Hi, we need a cat toy for the pet-shop chain we supply: a soft plush mouse that drives itself around the floor, with ears, bead eyes and a feathery tail. A pat should wake it. It then runs and squeaks, and when it hits a wall or a chair leg it has to get free and carry on without help. The chain reopens our price every year and this sits at the cheap end of their shelf, so every part has to earn its place. Plan on 200,000 a year.

It lives on hard indoor floors such as tile, laminate and wood, among cat hair, claws and spit. I want at least 0.3 m/s and 1.5 hours of play from a charge. The body, without ears and tail, should stay within 85 x 50 x 42 mm, and the whole toy under 50 g so a cat can bat it about. It charges from the Micro-B lead the chain already packs, whose plug body is 10.6 x 8.5 mm, and it should show that it's charging. People will step on it: it must survive 100 N on its back. An eye must stay on at a 50 N pull. A cat will also pin it down with a paw while it's running, and that mustn't burn anything out.

You know our factory: we mould small plastics and sew plush. Our moulds open straight, with no side slides, and I don't want to start buying them. Final assembly is a hand line with screwdrivers, small presses and glue. Nobody solders there, and nobody has time to adjust a mechanism.

**Design reasoning**

Heights are from the floor. The origin lies under the steering axis, with the nose toward -y.

**1. What the brief asks of the drive**

I plan for 40 g, or 0.39 N. With the drive wheels near the front and the heavy parts close behind them, a little under half of that, about 0.19 N, rests on the driven tyres. At a friction of 0.8 they grip with 0.15 N. Forces are tiny in play. The hard cases are a foot (100 N), a tug on an eye (50 N) and a paw that stalls the motor.

**2. Getting away from a wall with one motor**

- Two motors, one per wheel, could steer. They also need something to detect the wall and a circuit to reverse. End to end they take 2 x 19.5 = 39 mm of the 44.6 mm inside a 50 mm body, before any gears.
- One motor on a fixed axle is cheap, but it pushes at the wall until something reverses it.
- I choose one motor that turns a vertical shaft in the middle of a free turret. A bevel pair in the turret drives an axle with both wheels fast on it. No wire crosses the swivel, and there is no steering motor or range sensor.

The tyres' grip holds the heading. A push F puts F x 6 mm / 1.2 = 5F N mm on the turret. The wheels resist that at 5.75 mm from the axis, so one tyre carries 0.93F. It slips when that reaches half the grip, at F = 0.53 x grip, or 0.08 N. The turret then swings until the wheels find a free way. Push and swing both follow the floor's friction, so nothing needs adjusting.

The turret must turn easily. It bears on a 4 mm steel washer: 0.19 N x 0.2 x 1.4 mm = 0.05 N mm, against 5 x 0.08 = 0.4 N mm from the drive.

**3. Speed, torque and a paw on the back**

- The motor is a 7 x 16.5 mm coreless type at 9,000 rpm loaded. The stages are 36/9, 28/8 and 12/10, together 16.8:1. With 12 mm wheels, 9,000 / 16.8 x π x 12 mm gives 0.34 m/s at 3.7 V. The winding takes 0.03 A x 30 ohm = 0.9 V of that, so below about 3.4 V the toy drops under 0.3 m/s. The controller ends play there, at 0.34 x (3.4 - 0.9) / (3.7 - 0.9) = 0.30 m/s; 1.5 h at 0.2 W takes 0.30 Wh of the cell's 0.37.
- A single 14:1 stage to the shaft would need 126 teeth. At module 0.3 that is a 38 mm wheel, high up where the body narrows. Two stages keep each wheel near 12 mm.
- The shaft needs 0.08 N x 6 mm / (1.2 x 0.88) = 0.45 mN m to swing the turret. The motor gives 0.06 x 14 x 0.88² = 0.65 running and 3.8 stalled.
- A slow 30 ohm winding limits the stall to 3.7² / 30 = 0.46 W, under the motor's 0.5 W. Fresh off the charger, at 4.2 V, it is 0.59 W for a while. That is too much, so the controller switches the motor off once it has drawn over 0.08 A for 2 s, and retries after 5 s. Running takes 0.03 A and a stall at least 3.4 / 30 = 0.11 A, so the limit tells them apart. A stall then averages 0.59 x 2 / 7 = 0.17 W, and a motor held just under the limit takes 4.2 x 0.08 = 0.34 W. This costs a current-sensing resistor on the board; neither it nor the cut-off is in the model yet.

The gears are moulded. Acetal runs against PA6 in the second and third stages. The first is PA6 on PA6 and relies on grease.

**4. A turret that hair finds hard to enter**

The wheels' outer faces are 14 mm apart, so their corners sweep about 18.4 mm. That sets a 19 mm bore and a 21 mm acetal drum. It turns in a 22.2 mm opening with 0.7 mm of gap. The gap runs 11 mm up inside a skirt, and the turret's cap overhangs its top. Drum and cap snap together and trap the axle. Steel rising through the mould forms the snap windows, so no slide is needed.

At the rear, two 9 mm acetal rollers spin on one 27 mm pin, 35 mm behind the drive axle. The pin drops into open saddles, and two fingers of the shell hold it down.

**5. Under a foot**

A rib in the shell stands on the gear case lid over the turret. The load passes through lid, case and turret cap to the axle. After 0.5 mm of give, a ring on the case meets the cap and spreads the load.

The shell's crown is 3 mm behind the drive axle, so the drive wheels take 100 x 32 / 35 = 91 N. Each end of the axle sees 46 N on a 2.35 mm lever, or 107 N mm. In 1.5 mm wire that is about 325 MPa, near yield for drawn low-carbon steel. A foot right over the axle makes it 50 N an end and 355 MPa. Two things should relieve it: a rib of the cap meets the tyres after 0.4 mm, and the base grounds after 1.5 mm.

**6. A cover with no open edge for claws**

Four die-cut plush panels are sewn on a centre seam and a head seam. The roots of ears and tail are caught in the seams. Gluing the cover only to the outside would leave an edge to pick at. Instead the hem wraps under the shell's rim, and a tape glued inside holds it. The three shell screws squeeze 1.5 mm of plush into a 1.0 mm gap.

Each eye has a 2 mm stem, hot-staked over a washer: 50 N / 3.1 mm² = 16 MPa, well below the strength of ABS, about 40 MPa.

**7. Power, waking and charging**

- A protected 100 mAh lithium polymer cell holds 0.37 Wh. At an average of 0.2 W it lasts 1.85 h if run flat, and somewhat less with the stop at 3.4 V.
- One 20 x 26 mm board carries the charger, controller, latching switch, charge and run lights, and an upright Micro-B socket. Its chips, resistors and lights are not drawn. The recess for the plug is 12 x 9 mm.
- A spring vibration switch wakes the toy, and a 13 mm speaker squeaks through holes in the shell.
- The board reaches the line already soldered, and motor, speaker and cell connect to it by leads with plugs, so the line does no soldering.

**8. Making it**

- Base, shell, gear case and lid: ABS, injection moulded. At 200,000 a year the tools pay back quickly. Every boss, window and well lies along the opening direction.
- Turret and rollers: moulded acetal, which runs on steel without bushes. The wheel hubs are acetal too.
- Shaft, axle and roller pin: cold-formed steel wire. Knurls, not drawn, hold the pressed gears and hubs.
- Tyres: natural rubber, pressed and stretched over a bead.
- Ears and tail sleeve: cut and sewn from napped cloth.
- Bought: motor, cell, speaker, switches, sockets, plugs, gear pin, thrust washer, six screws, tape, cord, thread, pompom and feathers.

**9. Assembly and service**

1. Lay the rollers on their pin in the base, then screw the board down.
2. Press crown and hubs onto the axle, stretch the tyres over the hubs, and lay the axle in the drum.
3. Press the spur gear down to the shaft's collar. Drop pin and shaft into the gear case.
4. From below add washer, cap and drive pinion, snap on the drum, and tape in the cell.
5. From above add compound gear, motor with its pinion pressed on, lid and speaker.
6. Fix the drive unit with two screws, plug in three leads, and test the bare chassis.
7. Fit the sewn cover to the shell, tuck in and glue the hem, and drive three screws from below.
8. Glue and bind the feathers.

The same three screws open the toy for repair. The cell is not meant for the owner to change.

**10. Check against the brief**

| Target | Verdict |
|---|---|
| 0.3 m/s | Met by calculation at 3.7 V, with 0.34. Not shown at 3.4 V, where the controller ends play: 0.30 leaves nothing to spare for tyre slip or a slow motor. To be measured; if short, the gearing must be faster |
| 1.5 h of play | To be tested down to 3.4 V: 1.85 h at 0.2 W if run flat, but the cell may hold no more than 0.37 - 0.30 = 0.07 Wh when play ends, or it must be larger |
| Body 85 x 50 x 42 mm | Met: about 75 x 42 x 37 with the nose |
| Under 50 g | Met at the estimated 40 g; to be weighed |
| Micro-B lead, charge light | Plug met: 0.25 mm a side at its tightest; light to be tested |
| Wakes at a pat, squeaks through the plush | To be tested |
| Gets free by itself | Missed so far on polished tile, where no tyre rubber is proven; to be tested on each floor |
| 100 N on the back | To be tested; the axle is the weak point, at up to 355 MPa. What the cap's rib and the base take off it has to be worked out first; if too little, it needs harder wire |
| 50 N on an eye | Stem at 16 MPa against about 40, leaving out the notch at its root; stem and plush round the washer to be tested, with a wider washer if the plush tears |
| Pinned by a paw | Missed as modelled: 0.59 W at full charge, against 0.5. The stall cut-off must go in, for 0.17 W on average and 0.34 W at worst; to be tested |
| Hair, claws and spit | To be tested |
| Straight moulds, no soldering or adjusting on the line | Met: openings follow the mould's travel, leads plug in, and stops or a shaft's flush end set the gears |
| Low price | Not costed; parts, tools and handwork must be priced before release |

Trade-offs I accept:
- 1.5 mm of ground clearance suits hard floors, not rugs.
- The bevel teeth overlap only a little with all play taken up, a contact ratio of about 1.1 by estimate.
- The motor and speaker plugs are alike. Only wire colour and the chassis test catch a swap.

Two misses I don't accept stay open. A pinned motor needs the stall cut-off. And on a very slick floor the toy may be slow to leave a wall, or stay there. If it stays on polished tile, the tyres need a grippier rubber, which may wear faster. A trial there has to settle the rubber's grip and wear.

The model that follows doesn't yet include any new tyre rubber, the stall cut-off with its resistor, or the stop at 3.4 V. We can't release the mouse until the cut-off protects a pinned motor and the tyres get it away from a wall on polished tile.

design.py (build123d, millimetres) builds the pieces and their assembly, and ends with product, the parts list, where each made piece names the folder of its shop programs. Its other words: bodies: what moves as one, the first standing still; joins: how the copies of a body hold; joints: a tree, each at 0 in the pose drawn; holds_by: the pair that keeps a setting, or hand, or load; couples: gears, screws, belts and cables; rolls: how it runs on the floor; cables: drawn only; order: each copy with the way it comes from, and how far; show: about six seconds of the product at work; set: formed after fitting; along: threaded on before the wire is fixed; in_place: wound, tied or threaded where it sits; yearly: how many are made in a year; spec: the ratings, loads, sizes and flows of such a product; drives: what moves each axis. Part 1 of 2:

FILE: design.py
"""Motorised plush mouse: a bump-and-go cat toy. Nose toward -y, origin on the floor under the swivel axis."""
import functools
import math

from build123d import *


# ---- Body. A row is a teardrop outline: its height, its reach to the front, side and rear of the crown, and how it widens toward the rump (% a millimetre).
SEAM_Y = 3  # the head seam, through the crown and both ear roots; it lies in one plane
HEAD_FULLNESS, RUMP_FULLNESS = 2.1, 2.6
COVER_ROWS = [(3.5, 21.9, 15.1, 40.5, 1.4), (4.2, 23.3, 16.5, 41.9, 1.3), (6, 24.5, 17.6, 43.2, 1.2), (9, 25.4, 17.9, 43.5, 1.2), (14, 25.7, 17.4, 42.9, 1.15), (19, 24.2, 16.1, 42.1, 1.1),
              (24, 20.8, 14.3, 40.8, 1.1), (29, 15.3, 11.7, 38.7, 1.1), (33, 9.5, 8.7, 33.5, 1.1), (35.8, 4.6, 4.8, 19, 1.1), (37, 0, 0, 0, 1.1)]
PLUSH_T = 1.5  # backing and pile as one smooth layer
HEM_Z = COVER_ROWS[0][0]
RIM_Z = HEM_Z + PLUSH_T  # the hem wraps under the shell's rim
TUCK_T, TUCK_Z = 1, (RIM_Z - 0.2, RIM_Z + 3.8)  # a tape sewn to the hem turns up inside the shell and is glued there
HEM_GAP = 1  # between the rim and the base's ledge: the screws squeeze the hem by a third
SEAM_DEPTH, SEAM_WIDTH = 0.9, 1.3  # the panels are drawn butted, without their allowances inside
JAW, JAW_DEPTH, JAW_WIDTH = [(3, 10), (-4, 7.6), (-13, 6.4)], 0.5, 0.9  # the fold that runs forward from the head seam under each cheek (y, z)
HEAD_ANGLES = [0, 2.5, 5, 8, 12, 17, 23, 29, 35, 42, 49, 56, 63, 70, 77, 82, 85, 87.5, 90]
RUMP_ANGLES = [91.5, 93, 95, 98, 102, 107, 113, 120, 128, 136, 144, 152, 160, 167, 172, 175, 177.5, 180]

# ---- Face
EYE_D, EYE_H, EYE_EDGE = 7, 2.1, 0.6
EYE_ROW, EYE_ANGLE = 5.93, 58  # where on the cover the eye sits
EYE_DIMPLE, EYE_DIMPLE_R = 1.9, 4.9
EYE_SINK = 0.3  # the eye crushes the pile
EYE_WASHER_D, EYE_WASHER_T, EYE_WASHER_BORE = 5.4, 1.2, 2.2
STEM_D, STEM_L = 2, PLUSH_T - 2 * EYE_SINK + EYE_WASHER_T  # through plush and washer
STAKE_D, STAKE_H = 3.6, 1  # the stem's end, hot-staked over the washer
NOSE_D, NOSE_Y, NOSE_Z, NOSE_NAP = 10, -23.8, 17.4, 0.3  # fibres gathered in locks
NOSE_DIMPLE, NOSE_DIMPLE_R, NOSE_FLAT, NOSE_LEAN = 0.6, 4, 3.6, 25

# ---- Ears. A doubled leaf of cloth is folded forward until its two edges meet in a pleat at the root.
CLOTH_T = 1  # without nap and wrinkles
EAR_CUP, EAR_STEP = [(3.2, 2.4, 0.5), (6.3, 3.4, 0.1), (7.8, 4, -0.8), (8, 3.9, -0.8)], 6  # half width, half depth and middle of the cup, step by step from the root
EAR_RIM = [(152, 0), (147, 4), (132, 9.2), (100, 13.8), (63, 16.1), (30, 17.2), (0, 17.7)]  # from the pleat to the tip: angle round the cup from its back, and height
EAR_GAP, EAR_BEAD, EAR_SEAM = 0.3, 0.45, 0.3  # half the room between the two layers and at the turned rim, and how far the rim's seam draws in
EAR_AT, EAR_RISE, EAR_TWIST, EAR_LEAN = (9.9, SEAM_Y, 29.3), 44, 20, 10

# ---- Tail, in the middle plane (y, z)
TAIL_PATH = [(55, 17.8), (66, 19.1), (76, 20.8), (83, 23.1), (88, 26.3)]
TAIL_ROOT, TAIL_TIP = (45, 16.7), (92, 30.3)
TAIL_ROOT_RISE, TAIL_TIP_RISE = 5, 48
CORD_D = 4
TAIL_D = CORD_D + 2 * CLOTH_T
TAIL_SEAM = 0.3  # width and depth of the stitched seam underneath
BINDING_D, BINDING_PITCH, BINDING_TURNS = 0.8, 0.5, 5
BUTT_L = 6  # length of the quills inside the sleeve
# A feather: its swing about the upright, its place across the sleeve, and rows of (out, up, left vane, right vane) along the shaft.
FEATHERS = {"grey": (48, 1.2, [(2.5, 7, 0, 0), (7, 20, 0, 0), (7.5, 31, 1.4, 0.8), (5.5, 38.5, 4.2, 2.2), (3.2, 46.5, 3.8, 3.4), (1.6, 54, 0.9, 1.1)]),
            "brown": (36, 0.4, [(4, 8, 0, 0), (11, 20, 0, 0), (12.5, 31, 3.2, 2.4), (12, 43, 4, 2.4), (10, 53.5, 2.4, 1.8), (6, 64, 0.5, 0.5)]),
            "tan": (22, -0.4, [(7.5, 8.5, 3, 8), (14, 19, 8, 7.5), (16, 29.5, 10.5, 7), (15.5, 41, 9, 3), (13, 53.5, 5.8, 4.8), (8.8, 62.5, 3.2, 2.2), (4.6, 71, 0.5, 0.5)]),
            "green": (8, -1.2, [(10, 7, 0, 0), (20, 16, 1, 1.5), (24.5, 26, 3.5, 3.6), (26, 34.5, 4, 3.2), (25.6, 43, 1, 1.2)])}
QUILL_D, VANE_T, BARB_PITCH, BARB_W, BARB_SWEEP = 0.7, 0.3, 2.8, 2.4, 1.2  # barbs gathered in locks
TUFT_AXIS, TUFT_L, TUFT_CORE, TUFT_R = (0.26, 0.46, 0.85), 20, 4.5, 10.5
TUFT_FRONDS, FROND_W = 72, 2  # down gathered in fronds

# ---- Shell
WALL, DRAFT, ROOT_R = 1.2, 1, 0.3
SHELL_ROWS = [(2, 22.8, 16.1, 41.9, 1.4), (6, 22.6, 16, 41.7, 1.4), (10, 22.4, 15.8, 41.5, 1.4), (14, 22, 15.4, 41.1, 1.35), (18, 20.9, 14.4, 40.5, 1.3), (22, 18.5, 13.1, 39.5, 1.3),
              (26, 15, 11.3, 38.1, 1.3), (29.5, 11.2, 9.1, 35.6, 1.3), (32.2, 7.3, 6.8, 29.5, 1.3), (34.1, 3.8, 3.9, 17, 1.3), (34.9, 0, 0, 0, 1.3)]
SHELL_ANGLES = [0, 10, 20, 30, 42, 54, 66, 78, 90, 97, 105, 115, 125, 135, 146, 157, 168, 180]
RIM_EDGE, BOSS_Z = 0.4, 5.6  # the chamfer that the hem wraps round, and where the bosses seat on the base
EYE_WINDOW_AT, EYE_WINDOW_D, EYE_WINDOW_Z = (9.5, -8), 9, 18.9  # room for an eye's stem and washer
SOUND_HOLE_D, SOUND_HOLE_R = 1.6, 3.2
STOP_GAP, REAR_STOP = 0.3, (4, 29.2)  # ribs over the gear case and the roller pin lead a load on the back to the wheels

# ---- Base
CLEARANCE = 1.5
FLOOR_Z = CLEARANCE + WALL
BASE_PLAN, BASE_EDGE = (22.4, 15.6, 41, 1.4), 1.1
LEDGE_W, LEDGE_Z = 2.1, RIM_Z - HEM_GAP
LIP_INSET, LIP_T, LIP_Z = 1.6, 1, 7
SCREW_D, PILOT_D, PASS_D, BOSS_D, PILOT_L = 1.7, 1.35, 1.9, 3.6, 6.4  # thread-forming screws
SHORT_SCREW, LONG_SCREW = 6, 8
SHELL_SCREWS = [(0, -14.6), (14.1, 22), (-14.1, 22)]
WELL_D, SEAT_T = 3.8, 2.2
SEAT_Z = BOSS_Z - SEAT_T  # under the heads of the shell's screws
OPENING_D, SKIRT_D, SKIRT_Z = 22.2, 24.5, 12.5
PLUG_ROOM, USB_WINDOW, USB_RECESS_Z = (12, 9), (8.2, 3.4), 3.4  # for a USB Micro-B plug with its 10.6 x 8.5 body
DISH_D, DISH_Z, BUTTON_HOLE_D, LIGHT_HOLE_D = 9.6, 3.3, 3.6, 1.6  # a fingertip in the dish pushes the switch past its latch
DISH_FLOOR_D = DISH_D - 2 * (DISH_Z - CLEARANCE)

# ---- Rear rollers. Their one pin lies in saddles that are shut below, and two fingers of the shell hold it down.
ROLLER_D, ROLLER_W, ROLLER_HUB_W, TRACK, WHEELBASE = 9, 3, 3.4, 20, 35
ROLLER_Z = ROLLER_D / 2
ROLLER_PIN = (1.5, 27)
ROLLER_GAP, ROLLER_RECESS = 0.4, 0.8
BEARING_W, BEARING_T, BEARING_Z = 3.6, 1.2, ROLLER_Z + 1.8  # the saddles

# ---- Gears: a crown stage, a spur stage and, in the turret, a bevel pair; 16.8 to 1 in all.
# Their teeth are long, so that the contact ratios (1.2, 1.2 and 1.1) hold with all the play of the bearings taken up.
CROWN_MODULE, SPUR_MODULE, BEVEL_MODULE = 0.3, 0.4, 0.5
PRESSURE_ANGLE, SHIFT, BEVEL_SHIFT = 20, 0.4, 0.2
ADDENDUM, LONGEST_TIP, ROOT_GAP, BACKLASH = 1.1, 1.3, 0.25, 0.2  # in modules
MOTOR_TEETH, BIG_CROWN_TEETH, IDLER_TEETH, SPUR_TEETH, DRIVE_TEETH, AXLE_CROWN_TEETH = 9, 36, 8, 28, 10, 12
FIRST_RATIO, SECOND_RATIO, THIRD_RATIO = BIG_CROWN_TEETH / MOTOR_TEETH, SPUR_TEETH / IDLER_TEETH, AXLE_CROWN_TEETH / DRIVE_TEETH
CROWN_ROOT, CROWN_TIP, CROWN_T, CROWN_FACE = 1.85, 1.2, 0.8, 0.65  # the crown's root and tips from its pinion's axis, its disc, and its teeth's length
CROWN_R = CROWN_MODULE * BIG_CROWN_TEETH / 2 + CROWN_FACE
IDLER_Y = SPUR_MODULE * (IDLER_TEETH + SPUR_TEETH) / 2
FACE_W, SPUR_W = 1.6, 1.3
GATE_WELL_AT, GATE_WELL_D, GATE_WELL_DEPTH = (2.7, 0), 1.4, 0.4  # in the spur gear: it keeps the gate's stub clear of the crown above
PINION_FACES, AXLE_CROWN_FACES = (1.9, 3.6), (1.7, 3.3)  # toe and back of the bevel gears, from where their axes cross
SHAFT_D, PIN_CHAMFER = 1.5, 0.3
PRESS, SNUG, FIT, RUN = 0.05, 0.02, 0.1, 0.2  # on a diameter: interference, play of a pin that stands still, of the bearings that set a mesh, and other running play
END_FLOAT = 0.25  # axle and vertical shaft have half of it each way; the compound gear has it all above its hub
GEAR_PIN = (1, 10)  # captive between blind seats in the gear case and its lid

# ---- Turret and drive axle
# Both wheels are fast on the axle, so their grip holds the turret's heading, and the body trails into line behind it, nose first.
# Blocked, the inner tyre slips at a push of 0.53 x grip (0.08 N at a friction of 0.8), and the pinion walks the turret round to a free way.
WHEEL_D, WHEEL_W, DRIVE_TRACK, WHEEL_GAP = 12, 2.5, 11.5, 0.4
WHEEL_X = DRIVE_TRACK / 2
AXLE_Z, AXLE_L = WHEEL_D / 2, 18
RIM_D, BEAD_H, BEAD_W, TREADS = 9, 0.4, 0.9, 24
STRETCH = 0.4  # of a tyre onto its rim
HUB_D, HUB_IN, HUB_OUT, SPACER_D = 3.4, AXLE_CROWN_FACES[1], 7.3, 3.1  # the hubs' bosses, from the middle of the axle, are pressed home on the crown
DRUM_D, DRUM_T, DRUM_FLOOR_Z, DRUM_Z = 21, 1, CLEARANCE + 0.9, 13
SADDLE_W, SADDLE_Z, KEEPER_X = 3.6, 9, HUB_OUT + 0.2
SADDLE_X = HUB_OUT + END_FLOAT / 2 + (SADDLE_Z - AXLE_Z + HUB_D / 2) * math.tan(math.radians(DRAFT / 2))  # at the top: its face leans in toward the hub's lower edge
HOOK_W, HOOK_T, HOOK_Z, BARB = 3, 0.9, 6.5, 0.45
BARB_Z = HOOK_Z - RUN
DRUM_BORE = DRUM_D - 2 * DRUM_T
HOOK_Y = DRUM_BORE / 2 - 0.25  # the outer face of the cap's hooks
CAP_D, CAP_Z, SPIGOT_L = 23.6, DRUM_Z + DRUM_T, 1.4
CAP_RIBS, CAP_RIB_R, CAP_RIB_Z = 6, 8, 15.4
SHAFT_Z, SHAFT_L = 8.7, 17  # its lower end bottoms in the drive pinion
DRIVE_HUB_D, DRIVE_HUB_Z = 3.4, 10.7  # the pinion's top, which keeps the turret on the shaft
SLEEVE_D, SLEEVE_Z = 3.6, (DRIVE_HUB_Z + END_FLOAT / 2, 15.6)  # the turret's bearing on the shaft
THRUST_WASHER = (1.7, 4, 0.3)  # ISO 7089 M1.6
STOP_R, STOP_Z = 9.2, CAP_Z + 0.5  # a ring that the cap meets only when the toy is trodden on

# ---- Gear case and motor
DECK_Z = 17.3
DECK_TOP = DECK_Z + WALL
SHAFT_BOSS_D, SHAFT_BOSS_Z = 4.4, SLEEVE_Z[1] + THRUST_WASHER[2]  # the shaft's lower bearing
COLLAR_D, COLLAR_T, COLLAR_Z, COLLAR_WELL_D = 2.6, 0.5, 17.9, 3.8  # headed on the shaft: it runs in a well of grease, and the spur gear is pressed down to it
COLLAR_SEAT_Z = COLLAR_Z - END_FLOAT / 2  # the well's floor
GEAR_Z = DECK_TOP + 0.2  # the teeth stand clear of the deck
IDLER_HUB_Z, IDLER_HUB_D, IDLER_FOOT_D = 24.85, 2.8, 2.3
LID_T, LID_Z, LID_W, CASE_REAR = 1.1, 28.3, 15.8, 32.9
LID_NOSE_R, LID_KNEE_Z, LID_TOP_R = 7.4, 22.3, 5.6  # the lid's nose leans in above the gears
LID_SHOULDERS, LID_TAIL_W = (14.4, 29.6), 11
FLANGE_W, FLANGE_FRONT, FLANGE_REAR = 22.4, -1.1, 30.9
GUSSET_T, GUSSETS_Y = 1, (0.6, 7.7, 14)  # between the lid's wall and its flange, over the swivel and beside the screws
CASE_SCREWS = [(10, 10.8), (-10, 10.8)]
CASE_RESTS, REST_D = [(14.1, 27.3), (-14.1, 27.3)], 2.4  # posts under the case's rear
CASE_PEGS, PEG_D = [(9.3, 4), (-9.3, 4), (9.3, 27), (-9.3, 27)], 1.4
MOTOR_D, MOTOR_L, MOTOR_SHAFT_D, MOTOR_SHAFT_L, MOTOR_Y, MOTOR_Z = 7, 16.5, 1, 3, 14.9, 23
MOTOR_HUB_D, MOTOR_HUB_L = 3.6, 1.2  # the pinion is pressed on flush with the shaft's end
IDLER_Z = MOTOR_Z - CROWN_ROOT  # the root face of the compound gear's crown
GEAR_PIN_Z = 16.5
CRADLES = [(MOTOR_Y - 1.2, MOTOR_Y + 1.4), (MOTOR_Y + 13, MOTOR_Y + 14.3)]
MOTOR_PAD, MOTOR_PAD_Y = (6, 9, 1), MOTOR_Y + 7  # foam under the lid, squeezed by 30%, holds the can in its cradles
LEAD_NOTCH = 3
SPEAKER_D, SPEAKER_T, SPEAKER_Y = 13, 2.6, 20.5
CELL, CELL_Y, PAD_T, POCKET_T = (21, 15, 5), 21.9, 0.5, 1.1
CELL_Z = DECK_Z - PAD_T - CELL[2]
CELL_PAD, PAD_CORNER = (CELL[0] - 3, CELL[1] - 3, PAD_T), 1  # one holds the cell, the other keeps the socket's legs off it

# ---- Board, with its parts toward the base and its plugs and sensor on top
BOARD, BOARD_CORNER, BOARD_Y, BOARD_Z = (20, 26, 0.8), 1, 26.4, 9.6
BOARD_TOP = BOARD_Z + BOARD[2]
BOARD_PEGS, BOARD_PEG_D, PEG_HOLE_D = [(7.8, 16), (-7.8, 16)], 1.3, 1.6
BOARD_SCREW, BOARD_HOLE_D = (5.8, 32), 2
USB_AT, USB_BODY = (0, 19.4), (7.5, 2.5, 6)  # USB Micro-B
SWITCH_AT, SWITCH_BODY, PLUNGER_D, PLUNGER_L, SWITCH_TRAVEL = (-2, 30.2), (5.8, 5.8, 5), 2.8, 2.9, 1.2
SWITCH_LATCH = 0.8
LIGHTS = {"charge": (6.6, 26.2), "run": (-6.6, 26.2)}
SENSOR_AT, SENSOR_D, SENSOR_L, SENSOR_LEGS = (-3.5, 31.7), 3.2, 9, 1.8
PLUG_Y, PLUG_PITCH, PLUG_H, SOCKET_DEPTH, SOCKET_H = 36.6, 1, 6.3, 2.9, 4.25  # JST SH
PLUG_X = {"cell": -6.05, "motor": 0.4, "speaker": 6.4}
WIRE_D = 0.6

GOLDEN = math.radians(137.5)  # the turn from one tuft of fibres to the next
ON_FLOOR = (Align.CENTER, Align.CENTER, Align.MIN)


def along(rows, t):
    """The smooth curve through rows of numbers at t; whole numbers of t are the rows themselves."""
    k = max(0, min(int(t), len(rows) - 2))
    s, b, c = t - k, rows[k], rows[k + 1]
    a = rows[k - 1] if k else [2 * p - q for p, q in zip(b, c)]
    d = rows[k + 2] if k + 2 < len(rows) else [2 * q - p for p, q in zip(b, c)]
    return [q + s * (r - p + s * (2 * p - 5 * q + 4 * r - w + s * (3 * (q - r) + w - p))) / 2 for p, q, r, w in zip(a, b, c, d)]


def teardrop(z, front, side, rear, flare, angle):
    """The point of a row's outline at an angle from the nose."""
    s, c = math.sin(math.radians(angle)), -math.cos(math.radians(angle))
    n, reach = (HEAD_FULLNESS, front) if c < 0 else (RUMP_FULLNESS, rear)
    size = (abs(s) ** n + abs(c) ** n) ** (1 / n)
    y = reach * c / size
    return Vector(side * s / size * (1 + flare * y / 100), SEAM_Y + y, z)


def on_dome(rows, t, angle):
    """Point and outward normal of the dome through rows."""
    z, front, side, rear, flare = rows[-2]
    over = rows + [(z, -front, -side, -rear, flare)]
    at = lambda dt, da: teardrop(*along(over, t + dt), angle + da)
    return at(0, 0), (at(0, 0.5) - at(0, -0.5)).cross(at(0.5, 0) - at(-0.5, 0)).normalized()


def ring(points, steps=None):
    """A closed smooth wire through points."""
    steps = steps or [1] * len(points)
    return Wire([Edge.make_spline(points, periodic=True, parameters=[sum(steps[:k]) for k in range(len(points) + 1)])])


def dome(rows, half_angles, depth):
    """The solid under the dome through rows, its surface sunk by depth(point, row)."""
    angles = [-a for a in half_angles[-2:0:-1]] + half_angles
    angles = angles[8:] + angles[:8]
    girth = [teardrop(*rows[len(rows) // 2], a) for a in angles]
    steps = [(b - a).length for a, b in zip(girth, girth[1:] + girth[:1])]
    last, rings = len(rows) - 1, []
    levels = [k / 3 for k in range(3 * last)] + [last - 0.12]
    for t in levels:
        upright = Vector(0, 0, 2 * max(0, t - last + 2) ** 2)  # near the crown the surface sinks straight down
        points = [p - (n + upright).normalized() * depth(p, t) for p, n in (on_dome(rows, t, a) for a in angles)]
        if t in (levels[0], levels[-1]):
            level = round(sum(p.Z for p in points) / len(points), 2)
            points = [Vector(p.X, p.Y, level) for p in points]
        rings.append(ring(points, steps))
    return Solid.make_loft(rings[::-1])


def outline(z, plan, inset):
    """A teardrop of that plan at z, drawn in by inset."""
    angles = [-a for a in SHELL_ANGLES[-2:0:-1]] + SHELL_ANGLES
    at = lambda a: teardrop(z, *plan, a)
    points = [at(a) + (at(a + 0.5) - at(a - 0.5)).normalized().rotate(Axis.Z, 90) * inset for a in angles]
    return ring(points, [(at(b) - at(a)).length for a, b in zip(angles, angles[1:] + angles[:1])])


def shell_plan(z, inset):
    """The shell's outline near its rim."""
    return outline(z, along(SHELL_ROWS, (z - SHELL_ROWS[0][0]) / (SHELL_ROWS[1][0] - SHELL_ROWS[0][0]))[1:], inset)


def block(x0, x1, y0, y1, z0, z1):
    return Solid.make_box(abs(x1 - x0), abs(y1 - y0), abs(z1 - z0), Plane((min(x0, x1), min(y0, y1), min(z0, z1))))


# ---------------------------------------------------------------- cover

EYE_POINT, EYE_NORMAL = on_dome(COVER_ROWS, EYE_ROW, EYE_ANGLE)
EYE_SEAT = EYE_POINT - EYE_NORMAL * (EYE_DIMPLE + EYE_SINK)


def pucker(p, t):
    """How far the seams and the threads of eyes and nose draw the plush in."""
    fade = lambda distance, width: math.exp(-((distance / width) ** 2) / 2)
    seams = 1 - (1 - fade(p.X, SEAM_WIDTH)) * (1 - fade(p.Y - SEAM_Y, SEAM_WIDTH))
    eye = math.exp(-(((Vector(abs(p.X), p.Y, p.Z) - EYE_POINT).length / EYE_DIMPLE_R) ** 5))
    nose = fade(math.hypot(p.X, p.Z - NOSE_Z), NOSE_DIMPLE_R) * (p.Y < 0)
    share = min(1, max(0, (JAW[0][0] - p.Y) / (JAW[0][0] - JAW[-1][0])))
    jaw = fade(p.Z - along(JAW, 2 * share)[1], JAW_WIDTH) * math.sqrt(abs(math.sin(math.pi * share)))
    return SEAM_DEPTH * seams * min(1, t / 3) + JAW_DEPTH * jaw * min(1, t) + EYE_DIMPLE * eye + NOSE_DIMPLE * nose * min(1, t)


@functools.cache
def plush_outside():
    return dome(COVER_ROWS, HEAD_ANGLES + RUMP_ANGLES, pucker)


@functools.cache
def plush_inside():
    """The room in the cover, with the opening that the turned-in hem leaves."""
    with BuildPart() as room:
        add(dome(COVER_ROWS, HEAD_ANGLES + RUMP_ANGLES, lambda p, t: PLUSH_T + pucker(p, t)))
        extrude(room.faces().filter_by(GeomType.PLANE).sort_by(Axis.Z)[0], amount=3 * HEM_Z)
    return room.part


def plush_panel(reach):
    """The left panel that lies between the head seam and reach."""
    with BuildPart() as panel:
        add(plush_outside())
        add(plush_inside(), mode=Mode.SUBTRACT)
        add(block(0, 50, SEAM_Y, reach, 0, 50), mode=Mode.INTERSECT)
    return panel.part


def mirrored(part):
    with BuildPart() as other:
        add(part)
        mirror(about=Plane.YZ, mode=Mode.REPLACE)
    return other.part


@functools.cache
def make_left_head_panel():
    with BuildPart() as panel:
        add(plush_panel(-50))
        with Locations(Plane(EYE_SEAT, z_dir=EYE_NORMAL)):
            Cylinder(STEM_D / 2, 4 * PLUSH_T, mode=Mode.SUBTRACT)  # for the eye's stem
    return panel.part


def make_right_head_panel():
    return mirrored(make_left_head_panel())


@functools.cache
def make_left_body_panel():
    return plush_panel(60)


def make_right_body_panel():
    return mirrored(make_left_body_panel())


def make_hem_tape():
    """It binds the hem's raw edge and hooks the cover round the shell's rim."""
    with BuildPart() as tape:  # without the half that laps the hem under the stitches
        add(Solid.make_loft([shell_plan(z, WALL) for z in TUCK_Z], ruled=True))
        add(Solid.make_loft([shell_plan(z, WALL + TUCK_T) for z in TUCK_Z], ruled=True), mode=Mode.SUBTRACT)
    return tape.part


def ear_surface(rib, s):
    """The surface between an ear's two layers: rib counts from one edge of the pleat to the other, s runs from the root (0) to the rim (1)."""
    rim = [(-angle, z) for angle, z in EAR_RIM] + EAR_RIM[-2::-1]
    angle, z = along(rim, rib)
    root = 0.6 * EAR_RIM[0][0] * (rib / (len(EAR_RIM) - 1) - 1)
    turn = math.radians(root + (angle - root) * s)
    width, depth, middle = along(EAR_CUP, z * s / EAR_STEP)
    return Vector(width * math.sin(turn), middle + depth * math.cos(turn), z * s)


def ear_layer(thickness):
    """The skin that lies thickness outside the ear's inner room: from the root up the back, over the seamed rim and down the hollow."""
    ribs = [k / 3 for k in range(6 * (len(EAR_RIM) - 1) + 1)]
    levels = [k / 12 for k in range(13)]
    way = [(s, 0) for s in levels] + [(1, roll) for roll in (25, 50, 70, 90, 110, 130, 155)] + [(s, 180) for s in levels[::-1]]
    net = []
    for s, roll in way:
        net.append([])
        for rib in ribs:
            p = ear_surface(rib, s)
            round_way = (ear_surface(rib + 0.05, s) - ear_surface(rib - 0.05, s)).normalized()
            normal = (ear_surface(rib, s + 0.01) - p).cross(round_way).normalized() if p.Z > 0.01 else Vector(p.X / EAR_CUP[0][0] ** 2, (p.Y - EAR_CUP[0][2]) / EAR_CUP[0][1] ** 2, 0).normalized()
            reach = thickness + EAR_GAP + (EAR_BEAD - EAR_GAP) * min(1, p.Z / EAR_STEP) * s ** 4 - EAR_SEAM * thickness * (roll == 90)
            out = normal * math.cos(math.radians(roll)) + round_way.cross(normal) * math.sin(math.radians(roll))
            net[-1].append(p + Vector(out.X, out.Y, out.Z * min(1, p.Z / 3)).normalized() * reach)
    return Face.make_surface_from_array_of_points(net, tol=0.02, min_deg=3)


def make_ear():
    """Two layers of cloth, sewn round the rim, turned and pleated at the root."""
    face, back = ear_layer(CLOTH_T), ear_layer(0)
    with BuildPart() as ear:
        add(Solid(Shell([face, back, Face(face.outer_wire(), [back.outer_wire()])])).fix())
    return ear.part


def eye_on_stem(length):
    with BuildPart() as eye:
        with BuildSketch(Plane.XZ):
            with BuildLine():
                Polyline((0, EYE_H), (0, 0), (EYE_D / 2, 0), (EYE_D / 2, EYE_EDGE))
                TangentArc((0, EYE_H), (EYE_D / 2, EYE_EDGE), tangent=(1, 0))
            make_face()
        revolve(axis=Axis.Z)
        Cylinder(STEM_D / 2, length, align=(Align.CENTER, Align.CENTER, Align.MAX))
    return eye.part


def make_eye():
    with BuildPart() as eye:
        add(eye_on_stem(STEM_L))
        with Locations((0, 0, -STEM_L)):
            Cylinder(STAKE_D / 2, STAKE_H, align=(Align.CENTER, Align.CENTER, Align.MAX))
        fillet(eye.edges().sort_by(Axis.Z)[0], STAKE_H / 2)
    return eye.part


def make_eye_washer():
    with BuildPart() as washer:
        Cylinder(EYE_WASHER_D / 2, EYE_WASHER_T, align=ON_FLOOR)
        Cylinder(EYE_WASHER_BORE / 2, EYE_WASHER_T, align=ON_FLOOR, mode=Mode.SUBTRACT)
        chamfer(washer.edges().group_by(Axis.Z)[-1], 0.3)
    return washer.part


def make_nose():
    """A fibre pompom, flattened where it is stitched to the muzzle."""
    core, count, lock = NOSE_D / 2 - NOSE_NAP, 60, 1.6
    ways = [Vector(math.sqrt(1 - y * y) * math.cos(k * GOLDEN), y, math.sqrt(1 - y * y) * math.sin(k * GOLDEN)) for k in range(count) for y in [(2 * k + 1) / count - 1]]
    with BuildPart() as nose:
        Sphere(core, rotation=(90, 0, 0))
        add([Solid.make_sphere(lock, Plane(way * (NOSE_D / 2 - lock), x_dir=-way, z_dir=way.cross(Vector(0, 1, 0)))) for way in ways if way.Y < 0.5])
        split(bisect_by=Plane.XZ.offset(-NOSE_FLAT).rotated((-NOSE_LEAN, 0, 0)))
    return nose.part


# ---------------------------------------------------------------- tail

TAIL_WAY = Vector(0, math.cos(math.radians(TAIL_TIP_RISE)), math.sin(math.radians(TAIL_TIP_RISE)))
TAIL_END = Plane((0, *TAIL_TIP), x_dir=(1, 0, 0), z_dir=TAIL_WAY)  # the origin of sleeve, cord and binding


def tail_line(start, short):
    """The tail's centre line about TAIL_END, from start past its root to short of its tip."""
    root_way = Vector(0, math.cos(math.radians(TAIL_ROOT_RISE)), math.sin(math.radians(TAIL_ROOT_RISE)))
    line = TAIL_END.to_local_coords(Edge.make_spline([Vector(0, *p) for p in (TAIL_ROOT, *TAIL_PATH, TAIL_TIP)], [root_way, TAIL_WAY]))
    return line.trim(start / line.length, 1 - short / line.length)


def tail_sweep(line, width, under=None):
    """A round of that width along the line, or a strip that hangs from so far under it."""
    with BuildPart() as swept:
        with BuildSketch(Plane(line @ 0, x_dir=(1, 0, 0), z_dir=line % 0)):
            with Locations((0, under or 0)):
                Rectangle(width, under, align=(Align.CENTER, Align.MIN)) if under else Circle(width / 2)
        sweep(path=line)
    return swept.part


def make_tail_sleeve():
    with BuildPart() as sleeve:
        add(tail_sweep(tail_line(0, 0), TAIL_D))
        fillet(sleeve.faces().sort_by(Axis.Z)[0].edges(), CLOTH_T)  # the root is sewn shut
        add(tail_sweep(tail_line(CLOTH_T, 0), CORD_D), mode=Mode.SUBTRACT)
        add(tail_sweep(tail_line(2 * CLOTH_T, 0), TAIL_SEAM, TAIL_D / 2 - TAIL_SEAM), mode=Mode.SUBTRACT)
    return sleeve.part


def make_tail_cord():
    return tail_sweep(tail_line(CLOTH_T, BUTT_L + 0.3), CORD_D)


def make_binding():
    """Turns of thread round the sleeve's end."""
    with BuildPart() as binding:
        with BuildSketch(Plane.XZ):
            with Locations(*[(TAIL_D / 2, -BINDING_D - BINDING_PITCH * k) for k in range(BINDING_TURNS)]):
                Circle(BINDING_D / 2)
        revolve(axis=Axis.Z)
    return binding.part


def barb(root, tip, normal, width, bow, thickness):
    """A lock of barbs: a curved blade from root to tip, pointed at both ends, flat across normal."""
    middle, aside = (root + tip) / 2, normal.cross(tip - root).normalized()
    outline = Wire([Edge.make_three_point_arc(root, middle + aside * (bow + side * width / 2), tip) for side in (1, -1)])
    return Solid.extrude(Face(outline), normal * thickness).translate(-normal * thickness / 2)


@functools.cache
def make_feather(name):
    """A feather about the tail's tip: quill, tapering shaft and a vane of overlapping locks on each side."""
    swing, across, rows = FEATHERS[name]
    swing, rows = math.radians(swing), [(0, 0, 0, 0), *rows]
    plane = Plane((across, 0, 0), x_dir=(math.sin(swing), math.cos(swing), 0), z_dir=(math.cos(swing), -math.sin(swing), 0))
    last = len(rows) - 1
    count = round(sum(math.dist(a[:2], b[:2]) for a, b in zip(rows, rows[1:])) / BARB_PITCH)
    spine = lambda k: Vector(*along(rows, last * max(k, 0) / count)[:2])
    beside = lambda k, width: spine(k) + (spine(min(k + 2, count)) - spine(k - 2)).normalized().rotate(Axis.Z, 90) * width
    locks = []
    for side in (1, -1):
        for k in range(1, count + 1):
            vane = along(rows, last * k / count)[2 if side > 0 else 3] * (1 + 0.06 * math.sin(2.4 * k + side))
            if vane > QUILL_D / 2:
                root = beside(max(k - BARB_SWEEP * vane / BARB_PITCH - 2, k / 4), -side * 0.05)
                ends = map(plane.from_local_coords, (root, beside(k, side * vane)))
                locks.append(barb(*ends, plane.z_dir, min(BARB_W, 0.9 + 0.4 * vane), -side * 0.08 * vane, VANE_T))
    stations = [count * k / 12 for k in range(13)]
    with BuildPart() as feather:
        with BuildSketch(plane):
            with BuildLine():
                left, right = ([beside(k, side * QUILL_D / 2 * (1.1 - 0.5 * k / count)) for k in stations] for side in (1, -1))
                Spline(left), Line(left[-1], right[-1]), Spline(right), Line(left[0], right[0])
            make_face()
        extrude(amount=QUILL_D / 2 - 0.03, both=True)
        add(Solid.make_cylinder(QUILL_D / 2, BUTT_L, Plane(plane.origin + TAIL_WAY * 0.5, z_dir=-TAIL_WAY)))
        add(locks)
    return feather.part


def make_down_tuft():
    """Down, about the tail's tip: the bound butt that holds the quills, a dense middle and loose fronds."""
    plane, fronds = Plane((0, 0, 0), z_dir=TUFT_AXIS), []
    for k in range(TUFT_FRONDS):
        up = k / TUFT_FRONDS
        out = Vector(math.cos(k * GOLDEN), math.sin(k * GOLDEN), 0)
        root = out * TUFT_CORE * 0.45 * (1 - up ** 3) + Vector(0, 0, 1 + 0.65 * TUFT_L * up)
        tip = out * TUFT_R * math.sin(math.radians(40 + 125 * up ** 1.5)) + Vector(0, 0, TUFT_L * (0.22 + math.sin(math.radians(80 * up))) + math.sin(3 * k))
        flat = Vector(0, 0, 1).cross(out).rotate(Axis((0, 0, 0), tip - root), 55 * math.sin(5 * k))
        fronds.append(barb(*map(plane.from_local_coords, (root, tip, flat)), FROND_W, 0.9 * math.cos(7 * k), VANE_T))
    with BuildPart() as tuft:
        with BuildSketch(Plane(plane.origin, x_dir=plane.x_dir, z_dir=-plane.y_dir)):
            with BuildLine():
                Polyline((0.8, TUFT_L), (0, TUFT_L), (0, 0), (0.8, 0))
                ThreePointArc((0.8, 0), (TUFT_CORE, TUFT_L / 2), (0.8, TUFT_L))
            make_face()
        revolve(axis=Axis(plane.origin, plane.z_dir))
        add(Solid.make_cylinder(CORD_D / 2, BUTT_L + 3, Plane(TAIL_WAY * 3, z_dir=-TAIL_WAY)))
        add(fronds)
        add([make_feather(name) for name in FEATHERS], mode=Mode.SUBTRACT)
        add(tuft.solids().sort_by(SortBy.VOLUME)[-1], mode=Mode.REPLACE)
    return tuft.part


# ---------------------------------------------------------------- chassis

SLOPE = math.tan(math.radians(DRAFT))


def post(at, d, z0, z1, draft=DRAFT):
    """A round boss or core pin, d across at its tip z1, that widens toward its root z0."""
    length = abs(z1 - z0)
    plane = Plane((*at, z0), x_dir=(1, 0, 0), z_dir=(0, 0, z1 - z0))
    return Solid.make_cone(d / 2 + length * math.tan(math.radians(draft)), d / 2, length, plane) if draft else Solid.make_cylinder(d / 2, length, plane)


def rib(x0, x1, y0, y1, z0, z1, draft=DRAFT / 2):
    """A rib of that plan at its tip z1, that widens toward its root z0."""
    grow = abs(z1 - z0) * math.tan(math.radians(draft))
    (x0, x1), (y0, y1) = sorted((x0, x1)), sorted((y0, y1))
    plan = lambda z, g: Wire.make_polygon([(x0 - g, y0 - g, z), (x1 + g, y0 - g, z), (x1 + g, y1 + g, z), (x0 - g, y1 + g, z)])
    return Solid.make_loft([plan(z0, grow), plan(z1, 0)], ruled=True)


def rod(start, way, d, length):
    return Solid.make_cylinder(d / 2, length, Plane(start, z_dir=way))


def lead_in(at, d, z, way):
    """The chamfer at the mouth of a bore that runs from z in that direction along the upright."""
    return Solid.make_cone(d / 2 + 0.3, d / 2 - 0.1, 0.4, Plane((*at, z), z_dir=(0, 0, way)))


def rounds_at(part, z, radius):
    """The circular edges of a piece about the upright, at height z and within that radius."""
    return part.edges().filter_by(GeomType.CIRCLE).filter_by(lambda e: abs(e.arc_center.Z - z) < 0.01 and e.is_closed and e.radius < radius)


def floor_post(at, d, top):
    """A post on the base's floor, blended in at its root."""
    foot, blend = d / 2 + (top - FLOOR_Z - ROOT_R) * SLOPE, ROOT_R * (1 - math.sqrt(0.5))
    with BuildPart() as boss:
        with BuildSketch(Plane.XZ):
            with BuildLine():
                Polyline((foot, FLOOR_Z + ROOT_R), (d / 2, top), (0, top), (0, FLOOR_Z - ROOT_R), (foot + ROOT_R, FLOOR_Z - ROOT_R))
                Line((foot + ROOT_R, FLOOR_Z - ROOT_R), (foot + ROOT_R, FLOOR_Z - 0.02))
                ThreePointArc((foot + ROOT_R, FLOOR_Z - 0.02), (foot + blend, FLOOR_Z + blend), (foot, FLOOR_Z + ROOT_R))
            make_face()
        revolve(axis=Axis.Z)
    return boss.part.moved(Pos(*at))


def base_plan(z, inset):
    return outline(z, BASE_PLAN, inset)


def underside_pockets():
    """What is sunk into the base from below: screw wells, the plug's room, the switch's dish and the posts' cores."""
    pockets = [post(at, WELL_D, CLEARANCE, SEAT_Z) for at in SHELL_SCREWS]
    pockets += [post(at, 1.8, CLEARANCE, DECK_Z - PILOT_L - WALL) for at in CASE_SCREWS]
    return pockets + [post(SWITCH_AT, DISH_FLOOR_D, CLEARANCE, DISH_Z, 45), rib(-PLUG_ROOM[0] / 2, PLUG_ROOM[0] / 2, USB_AT[1] - PLUG_ROOM[1] / 2, USB_AT[1] + PLUG_ROOM[1] / 2, CLEARANCE, USB_RECESS_Z, DRAFT)]


def roller_pin_seat():
    """The slot across the saddles: round below, with a lead-in above."""
    half = (ROLLER_PIN[0] + FIT) / 2
    side = [(half, ROLLER_Z), (half + 0.02, BEARING_Z - 0.4), (half + 0.22, BEARING_Z)]
    with BuildPart() as seat:
        with BuildSketch(Plane.YZ):
            with Locations((WHEELBASE, ROLLER_Z)):
                Circle(half)
            Polygon(*[(WHEELBASE + y, z) for y, z in side], *[(WHEELBASE - y, z) for y, z in side[::-1]], align=None)
        extrude(amount=ROLLER_PIN[1] / 2 + RUN, both=True)
    return seat.part


@functools.cache
def make_base():
    with BuildPart() as base:
        add(Solid.make_loft([base_plan(CLEARANCE + rise, BASE_EDGE * share) for rise, share in ((0, 1), (0.35, 0.55), (1, 0.2), (LEDGE_Z - CLEARANCE, 0))]))
        extrude(Face(base_plan(FLOOR_Z, LEDGE_W)), amount=LIP_Z, dir=(0, 0, 1), mode=Mode.SUBTRACT)
        # lips that centre the shell and back the hem's tape, at the flanks and the rump
        lip = Solid.make_loft([base_plan(FLOOR_Z - 0.2, LIP_INSET - 0.1), base_plan(LIP_Z, LIP_INSET)], ruled=True) - Solid.make_loft([base_plan(FLOOR_Z - 0.4, LIP_INSET + LIP_T + 0.03), base_plan(LIP_Z + 1, LIP_INSET + LIP_T - 0.1)], ruled=True)
        add([lip & rib(*plan, CLEARANCE, LIP_Z + 0.5, DRAFT) for plan in ((12.5, 25, 11.5, 17.5), (-12.5, -25, 11.5, 17.5), (-7, 7, 36, 50))])
        # skirt round the turret, posts for the gear case
        add(floor_post((0, 0), SKIRT_D, SKIRT_Z))
        add([floor_post(at, BOSS_D + 0.2, DECK_Z) for at in CASE_SCREWS] + [floor_post(at, REST_D, DECK_Z) for at in CASE_RESTS])
        add([post((0.88 * x, 0.88 * y), BOSS_D - 0.6, FLOOR_Z, SKIRT_Z) for x, y in CASE_SCREWS])
        # walls of the wells and recesses
        add([floor_post(at, WELL_D + 1.9, BOSS_Z) for at in SHELL_SCREWS])
        add(rib(-PLUG_ROOM[0] / 2 - 1, PLUG_ROOM[0] / 2 + 1, USB_AT[1] - PLUG_ROOM[1] / 2 - 1, USB_AT[1] + PLUG_ROOM[1] / 2 + 1, FLOOR_Z, USB_RECESS_Z + 1, DRAFT))
        add(post(SWITCH_AT, DISH_FLOOR_D + 0.8, FLOOR_Z, DISH_Z + 1, 45))
        # posts under the board
        add([floor_post(at, BOSS_D - 0.8, BOARD_Z) for at in BOARD_PEGS] + [floor_post(BOARD_SCREW, BOSS_D, BOARD_Z)])
        add([post(at, BOARD_PEG_D, BOARD_Z, BOARD_TOP + 0.4, 2) for at in BOARD_PEGS])
        # saddles of the roller pin, shut at its ends, and the rollers' slots
        for side in (1, -1):
            add(rib(side * ((TRACK - ROLLER_W) / 2 - ROLLER_GAP - BEARING_T), side * (ROLLER_PIN[1] / 2 + RUN + 0.9), WHEELBASE - BEARING_W / 2, WHEELBASE + BEARING_W / 2, FLOOR_Z, BEARING_Z))
            with BuildSketch(Plane((side * TRACK / 2, WHEELBASE, CLEARANCE))):
                RectangleRounded(ROLLER_W + 2 * ROLLER_GAP, ROLLER_D + 2 * ROLLER_GAP, 1.2)
            extrude(amount=BEARING_Z - CLEARANCE, taper=-DRAFT / 2, mode=Mode.SUBTRACT)
        add(roller_pin_seat(), mode=Mode.SUBTRACT)
        add(post((0, 0), OPENING_D, SKIRT_Z, CLEARANCE, 0.75 * DRAFT), mode=Mode.SUBTRACT)
        add(underside_pockets(), mode=Mode.SUBTRACT)
        # windows and holes
        add(block(-USB_WINDOW[0] / 2, USB_WINDOW[0] / 2, USB_AT[1] - USB_WINDOW[1] / 2, USB_AT[1] + USB_WINDOW[1] / 2, CLEARANCE, BOSS_Z), mode=Mode.SUBTRACT)
        add([post(at, d, CLEARANCE, BOSS_Z, 0) for at, d in [(SWITCH_AT, BUTTON_HOLE_D), *((at, LIGHT_HOLE_D) for at in LIGHTS.values()), *((at, PASS_D) for at in SHELL_SCREWS)]], mode=Mode.SUBTRACT)
        for at, top in [(BOARD_SCREW, BOARD_Z), *((at, DECK_Z) for at in CASE_SCREWS)]:
            add([post(at, PILOT_D, top, top - PILOT_L, 0), lead_in(at, PILOT_D, top, -1)], mode=Mode.SUBTRACT)
    return base.part


def eye_windows():
    return [post((side * EYE_WINDOW_AT[0], EYE_WINDOW_AT[1]), EYE_WINDOW_D, 40, EYE_WINDOW_Z, 3 * DRAFT) for side in (1, -1)]


@functools.cache
def shell_dome(depth):
    return dome(SHELL_ROWS, SHELL_ANGLES, lambda p, t: depth)


@functools.cache
def make_shell():
    over_hem, finger = TUCK_Z[1] + 0.3, (TRACK + ROLLER_W) / 2 + ROLLER_GAP + 0.1
    with BuildPart() as bosses:
        add([post(at, BOSS_D, 30, BOSS_Z, DRAFT / 2) for at in SHELL_SCREWS])
        chamfer(rounds_at(bosses, BOSS_Z, BOSS_D), 0.3)
        add([rib(x, 1.5 * x, y - WALL / 2, y + WALL / 2, 30, over_hem) if x else rib(-WALL / 2, WALL / 2, y, 1.5 * y, 30, over_hem) for x, y in SHELL_SCREWS])
        add(rib(-LID_TOP_R + 0.6, LID_TOP_R - 0.6, -WALL / 2, WALL / 2, 36, LID_Z))
        for side in (1, -1):
            add(rib(side * REAR_STOP[0], side * (REAR_STOP[0] + WALL), REAR_STOP[1] - WALL, REAR_STOP[1] + WALL, 36, LID_Z + STOP_GAP))
            # the finger on the roller pin, tied to the wall above the hem
            add(rib(side * finger, side * ROLLER_PIN[1] / 2, WHEELBASE - 0.7, WHEELBASE + 0.7, 30, ROLLER_Z + ROLLER_PIN[0] / 2))
            add(rib(side * (finger + 0.5), side * 20, WHEELBASE - WALL / 2, WHEELBASE + WALL / 2, 30, over_hem))
        add(shell_dome(WALL / 2), mode=Mode.INTERSECT)
    with BuildPart() as shell:
        add(shell_dome(0))
        add(shell_dome(WALL), mode=Mode.SUBTRACT)
        split(bisect_by=Plane.XY.offset(RIM_Z))
        chamfer(shell.faces().sort_by(Axis.Z)[0].outer_wire().edges(), RIM_EDGE)
        add(eye_windows(), mode=Mode.SUBTRACT)
        add(bosses.part)
        for at in SHELL_SCREWS:
            add([post(at, PILOT_D, BOSS_Z, BOSS_Z + PILOT_L, 0), lead_in(at, PILOT_D, BOSS_Z, 1)], mode=Mode.SUBTRACT)
        with BuildSketch(Plane((0, SPEAKER_Y, LID_Z))):
            Circle(SOUND_HOLE_D / 2)
            with PolarLocations(SOUND_HOLE_R, 6, start_angle=30):
                Circle(SOUND_HOLE_D / 2)
        extrude(amount=10, mode=Mode.SUBTRACT)
    return shell.part


def make_roller():
    with BuildPart() as roller:
        Cylinder(ROLLER_D / 2, ROLLER_W)
        fillet(roller.edges().filter_by(GeomType.CIRCLE), 0.8)
        with BuildSketch(Plane.XY.offset(ROLLER_W / 2), Plane.YX.offset(ROLLER_W / 2)):
            Circle(ROLLER_D / 2 - WALL)
        extrude(amount=-ROLLER_RECESS, mode=Mode.SUBTRACT)
        Cylinder(BOSS_D / 2, ROLLER_HUB_W)
        fillet([edge for side in (1, -1) for edge in rounds_at(roller, side * (ROLLER_W / 2 - ROLLER_RECESS), ROLLER_D / 2 - 1)], ROOT_R)
        Cylinder((ROLLER_PIN[0] + RUN) / 2, ROLLER_HUB_W, mode=Mode.SUBTRACT)
        add([lead_in((0, 0), ROLLER_PIN[0], way * ROLLER_HUB_W / 2, -way) for way in (1, -1)], mode=Mode.SUBTRACT)
    return roller.part


# ---------------------------------------------------------------- gears


def half_tooth(teeth, module, shift, radius):
    """Half the angle that an involute tooth spans at that radius."""
    pitch_r, angle = module * teeth / 2, math.radians(PRESSURE_ANGLE)
    involute = lambda a: math.tan(a) - a
    thickness = module * (math.pi / 2 + 2 * shift * math.tan(angle) - BACKLASH / 2)
    return thickness / 2 / pitch_r + involute(angle) - involute(math.acos(min(1, pitch_r * math.cos(angle) / radius)))


def root_and_tip(teeth, module, shift):
    return module * (teeth / 2 - min(ADDENDUM - shift, LONGEST_TIP) - ROOT_GAP), module * (teeth / 2 + min(ADDENDUM + shift, LONGEST_TIP))


def tooth_ring(teeth, flank, z):
    """Teeth at height z, one of them on +x, from their flank: (radius, half angle) from root to tip."""
    (root, foot), tip, step, edges = flank[0], flank[-1][0], 2 * math.pi / teeth, []
    at = lambda r, a: Vector(r * math.cos(a), r * math.sin(a), z)
    for turn in (k * step for k in range(teeth)):
        up, down = ([at(r, turn + side * half) for r, half in flank] for side in (-1, 1))
        edges += [Edge.make_spline(up), Edge.make_three_point_arc(up[-1], at(tip, turn), down[-1]), Edge.make_spline(down[::-1]),
                  Edge.make_three_point_arc(down[0], at(root, turn + step / 2), at(root, turn + step - foot))]
    return Wire(edges)


def involute_flank(teeth, module, shift):
    root, tip = root_and_tip(teeth, module, shift)
    return [(r, half_tooth(teeth, module, shift, r)) for r in (root + (tip - root) * k / 5 for k in range(6))]


def spur_outline(teeth, module, shift, z):
    return Face(tooth_ring(teeth, involute_flank(teeth, module, shift), z))


def bevel_radius(teeth, mate, shift):
    cone = math.atan2(teeth, mate)
    return root_and_tip(teeth / math.cos(cone), BEVEL_MODULE, shift)[1] * math.cos(cone)

def bevel_gear(teeth, mate, shift, faces):
    """Straight bevel teeth between two faces, with their apex at the origin. On the back cone they are those of a spur gear."""
    cone = math.atan2(teeth, mate)
    back_apex = BEVEL_MODULE * math.hypot(teeth, mate) / 2 / math.cos(cone)
    rays = [(r * math.cos(cone) / (back_apex - r * math.sin(cone)), half / math.cos(cone)) for r, half in involute_flank(teeth / math.cos(cone), BEVEL_MODULE, shift)]
    with BuildPart() as gear:
        add(Solid.make_loft([tooth_ring(teeth, [(z * slope, half) for slope, half in rays], z) for z in faces], ruled=True))
        Cylinder(bevel_radius(teeth, mate, shift), 2 * faces[1], align=ON_FLOOR, mode=Mode.INTERSECT)
    return gear.part


def crown_teeth():
    """Face gear teeth on z = 0, a gap on +x. At each radius they are the rack that rolls on the motor's pinion there."""
    teeth, sections = BIG_CROWN_TEETH, []
    for r in (CROWN_R - CROWN_FACE, CROWN_R - CROWN_FACE / 2, CROWN_R - 0.03):
        rolling = r / FIRST_RATIO
        flank = math.tan(math.acos(CROWN_MODULE * MOTOR_TEETH / 2 * math.cos(math.radians(PRESSURE_ANGLE)) / rolling))
        half = lambda depth: math.pi * r / teeth - rolling * half_tooth(MOTOR_TEETH, CROWN_MODULE, SHIFT, rolling) + (depth - rolling) * flank - CROWN_MODULE * BACKLASH / 2
        low, high = min(half(CROWN_ROOT), 0.85 * math.pi * r / teeth), half(CROWN_TIP)
        knee = CROWN_ROOT - CROWN_TIP - (low - high) / flank - 0.01
        side = [(low, -0.1), (low, knee), (high, CROWN_ROOT - CROWN_TIP)]
        x = math.sqrt(r * r - low * low)
        sections.append(Wire.make_polygon([(x, y, z) for y, z in side] + [(x, -y, z) for y, z in side[::-1]]))
    tooth = Solid.make_loft(sections, ruled=True)
    return [tooth.rotate(Axis.Z, 360 * (k + 0.5) / teeth) for k in range(teeth)]


def make_motor_pinion():
    with BuildPart() as pinion:
        Cylinder(MOTOR_HUB_D / 2, MOTOR_HUB_L, align=ON_FLOOR)
        extrude(spur_outline(MOTOR_TEETH, CROWN_MODULE, SHIFT, 0), amount=FACE_W, dir=(0, 0, -1))
        add([post((0, 0), MOTOR_SHAFT_D - PRESS, MOTOR_HUB_L, -FACE_W, 0), lead_in((0, 0), MOTOR_SHAFT_D - 2 * PRESS, MOTOR_HUB_L, -1)], mode=Mode.SUBTRACT)
    return pinion.part


def make_drive_pinion():
    top = DRIVE_HUB_Z - AXLE_Z
    with BuildPart() as pinion:
        add(bevel_gear(DRIVE_TEETH, AXLE_CROWN_TEETH, BEVEL_SHIFT, PINION_FACES))
        add(post((0, 0), DRIVE_HUB_D, PINION_FACES[1], top, 0))
        fillet(rounds_at(pinion, PINION_FACES[1], DRIVE_HUB_D), ROOT_R)
        add([post((0, 0), SHAFT_D - PRESS, top, SHAFT_Z - AXLE_Z, 0), lead_in((0, 0), SHAFT_D - 2 * PRESS, top, -1)], mode=Mode.SUBTRACT)
    return pinion.part


def make_compound_gear():
    """It stands on a plain foot under its pinion; the long hub keeps the crown square to the pin."""
    with BuildPart() as gear:
        Cylinder(CROWN_R, CROWN_T, align=(Align.CENTER, Align.CENTER, Align.MAX))
        add(crown_teeth())
        extrude(spur_outline(IDLER_TEETH, SPUR_MODULE, SHIFT, -CROWN_T), amount=IDLER_Z - CROWN_T - GEAR_Z, dir=(0, 0, -1))
        add([post((0, 0), IDLER_HUB_D, 0, IDLER_HUB_Z - IDLER_Z), post((0, 0), IDLER_FOOT_D, GEAR_Z - IDLER_Z, DECK_TOP - IDLER_Z, 0)])
        fillet(rounds_at(gear, 0, IDLER_HUB_D), ROOT_R)
        Cylinder((GEAR_PIN[0] + FIT) / 2, GEAR_PIN[1], mode=Mode.SUBTRACT)
        add(lead_in((0, 0), GEAR_PIN[0] - 0.2, DECK_TOP - IDLER_Z, 1), mode=Mode.SUBTRACT)
    return gear.part


def gate_well():
    return post(GATE_WELL_AT, GATE_WELL_D, SPUR_W, SPUR_W - GATE_WELL_DEPTH, 45)


def make_spur_gear():
    hub = GEAR_Z - COLLAR_Z - COLLAR_T
    with BuildPart() as gear:
        extrude(spur_outline(SPUR_TEETH, SPUR_MODULE, -SHIFT, 0), amount=SPUR_W, dir=(0, 0, 1))
        Cylinder(SPACER_D / 2, hub, align=(Align.CENTER, Align.CENTER, Align.MAX))
        Cylinder((SHAFT_D - PRESS) / 2, SHAFT_L, mode=Mode.SUBTRACT)
        add([lead_in((0, 0), SHAFT_D - 2 * PRESS, -hub, 1), gate_well()], mode=Mode.SUBTRACT)
    return gear.part


def make_axle_crown():
    """The crown wheel of the bevel pair. Its back and its long hub are the shoulders for the two wheels, which so set it in mesh."""
    with BuildPart() as gear:
        add(bevel_gear(AXLE_CROWN_TEETH, DRIVE_TEETH, -BEVEL_SHIFT, AXLE_CROWN_FACES))
        add(post((0, 0), SPACER_D, HUB_IN, -HUB_IN, DRAFT / 2))
        Cylinder((SHAFT_D - PRESS) / 2, AXLE_L, mode=Mode.SUBTRACT)
        add(lead_in((0, 0), SHAFT_D - 2 * PRESS, HUB_IN, -1), mode=Mode.SUBTRACT)
    return gear.part


def pin(d, length, edge):
    with BuildPart() as wire:
        Cylinder(d / 2, length, align=ON_FLOOR)
        chamfer(wire.edges().filter_by(GeomType.CIRCLE), edge)
    return wire.part


def make_vertical_shaft():
    with BuildPart() as shaft:
        add(pin(SHAFT_D, SHAFT_L, PIN_CHAMFER))
        with Locations((0, 0, COLLAR_Z - SHAFT_Z)):
            Cylinder(COLLAR_D / 2, COLLAR_T, align=ON_FLOOR)
    return shaft.part


def make_roller_pin():
    return pin(*ROLLER_PIN, PIN_CHAMFER)


def make_drive_axle():
    return pin(SHAFT_D, AXLE_L, PIN_CHAMFER)


# ---------------------------------------------------------------- turret


def make_drive_hub():
    """A wheel about its middle plane, its outer side toward +z. The bead on its rim holds the tyre."""
    with BuildPart() as hub:
        Cylinder(RIM_D / 2, WHEEL_W)
        chamfer(hub.edges().filter_by(GeomType.CIRCLE), 0.2)
        Cylinder(RIM_D / 2 + BEAD_H, BEAD_W)
        with BuildSketch(Plane.XY.offset(WHEEL_W / 2), Plane.YX.offset(WHEEL_W / 2)):
            Circle(RIM_D / 2 - 1)
        extrude(amount=-0.7, mode=Mode.SUBTRACT)
        add(post((0, 0), HUB_D, HUB_IN - WHEEL_X, HUB_OUT - WHEEL_X, 0))
        fillet([edge for side in (1, -1) for edge in rounds_at(hub, side * (WHEEL_W / 2 - 0.7), RIM_D / 2 - 0.5)], ROOT_R)
        Cylinder((SHAFT_D - PRESS) / 2, AXLE_L, mode=Mode.SUBTRACT)
        add(lead_in((0, 0), SHAFT_D - 2 * PRESS, HUB_IN - WHEEL_X, 1), mode=Mode.SUBTRACT)
    return hub.part


def make_tyre():
    with BuildPart() as tyre:
        Cylinder(WHEEL_D / 2, WHEEL_W)
        fillet(tyre.edges().filter_by(GeomType.CIRCLE), 0.5)
        Cylinder((RIM_D - STRETCH) / 2, WHEEL_W, mode=Mode.SUBTRACT)
        Cylinder((RIM_D - STRETCH) / 2 + BEAD_H, BEAD_W, mode=Mode.SUBTRACT)
        with PolarLocations(WHEEL_D / 2 + 0.1, TREADS, start_angle=180 / TREADS):
            Cylinder(0.3, WHEEL_W, mode=Mode.SUBTRACT)
    return tyre.part


def hook_windows():
    return [rib(-HOOK_W / 2 - 0.3, HOOK_W / 2 + 0.3, side * (HOOK_Y - 0.1), side * DRUM_D, CLEARANCE, HOOK_Z) for side in (1, -1)]


def make_turret_drum():
    floor, seat = DRUM_FLOOR_Z, SHAFT_D + FIT
    with BuildPart() as drum:
        add(post((0, 0), DRUM_D - (DRUM_Z - CLEARANCE) * SLOPE, DRUM_Z, CLEARANCE, DRAFT / 2))
        chamfer(drum.edges().sort_by(Axis.Z)[0], 0.4)
        add(post((0, 0), DRUM_BORE - (DRUM_Z - floor) * SLOPE, DRUM_Z, floor, DRAFT / 2), mode=Mode.SUBTRACT)
        fillet(rounds_at(drum, floor, DRUM_D), ROOT_R)
        for side in (1, -1):
            add(rib(side * SADDLE_X, side * (DRUM_BORE / 2 + 0.3), -SADDLE_W / 2, SADDLE_W / 2, floor, SADDLE_Z))
            end = side * (AXLE_L / 2 + 0.2)
            add([rib(0, end, -seat / 2, seat / 2, DRUM_Z, AXLE_Z), rod((0, 0, AXLE_Z), (side, 0, 0), seat, abs(end))], mode=Mode.SUBTRACT)
            half = math.sqrt((WHEEL_D / 2 + WHEEL_GAP) ** 2 - (AXLE_Z - floor) ** 2)
            add(block(side * (WHEEL_X - WHEEL_W / 2 - WHEEL_GAP), side * (SADDLE_X - (SADDLE_Z - floor) * SLOPE / 2), -half, half, CLEARANCE, floor), mode=Mode.SUBTRACT)
        add(hook_windows(), mode=Mode.SUBTRACT)
        add(lead_in((0, 0), DRUM_BORE - 0.1, DRUM_Z, -1), mode=Mode.SUBTRACT)
    return drum.part


def barb_windows():
    """The openings in the cap over the barbs."""
    return [block(-HOOK_W / 2, HOOK_W / 2, side * HOOK_Y, side * (HOOK_Y + 1.2), BARB_Z, CAP_Z) for side in (1, -1)]
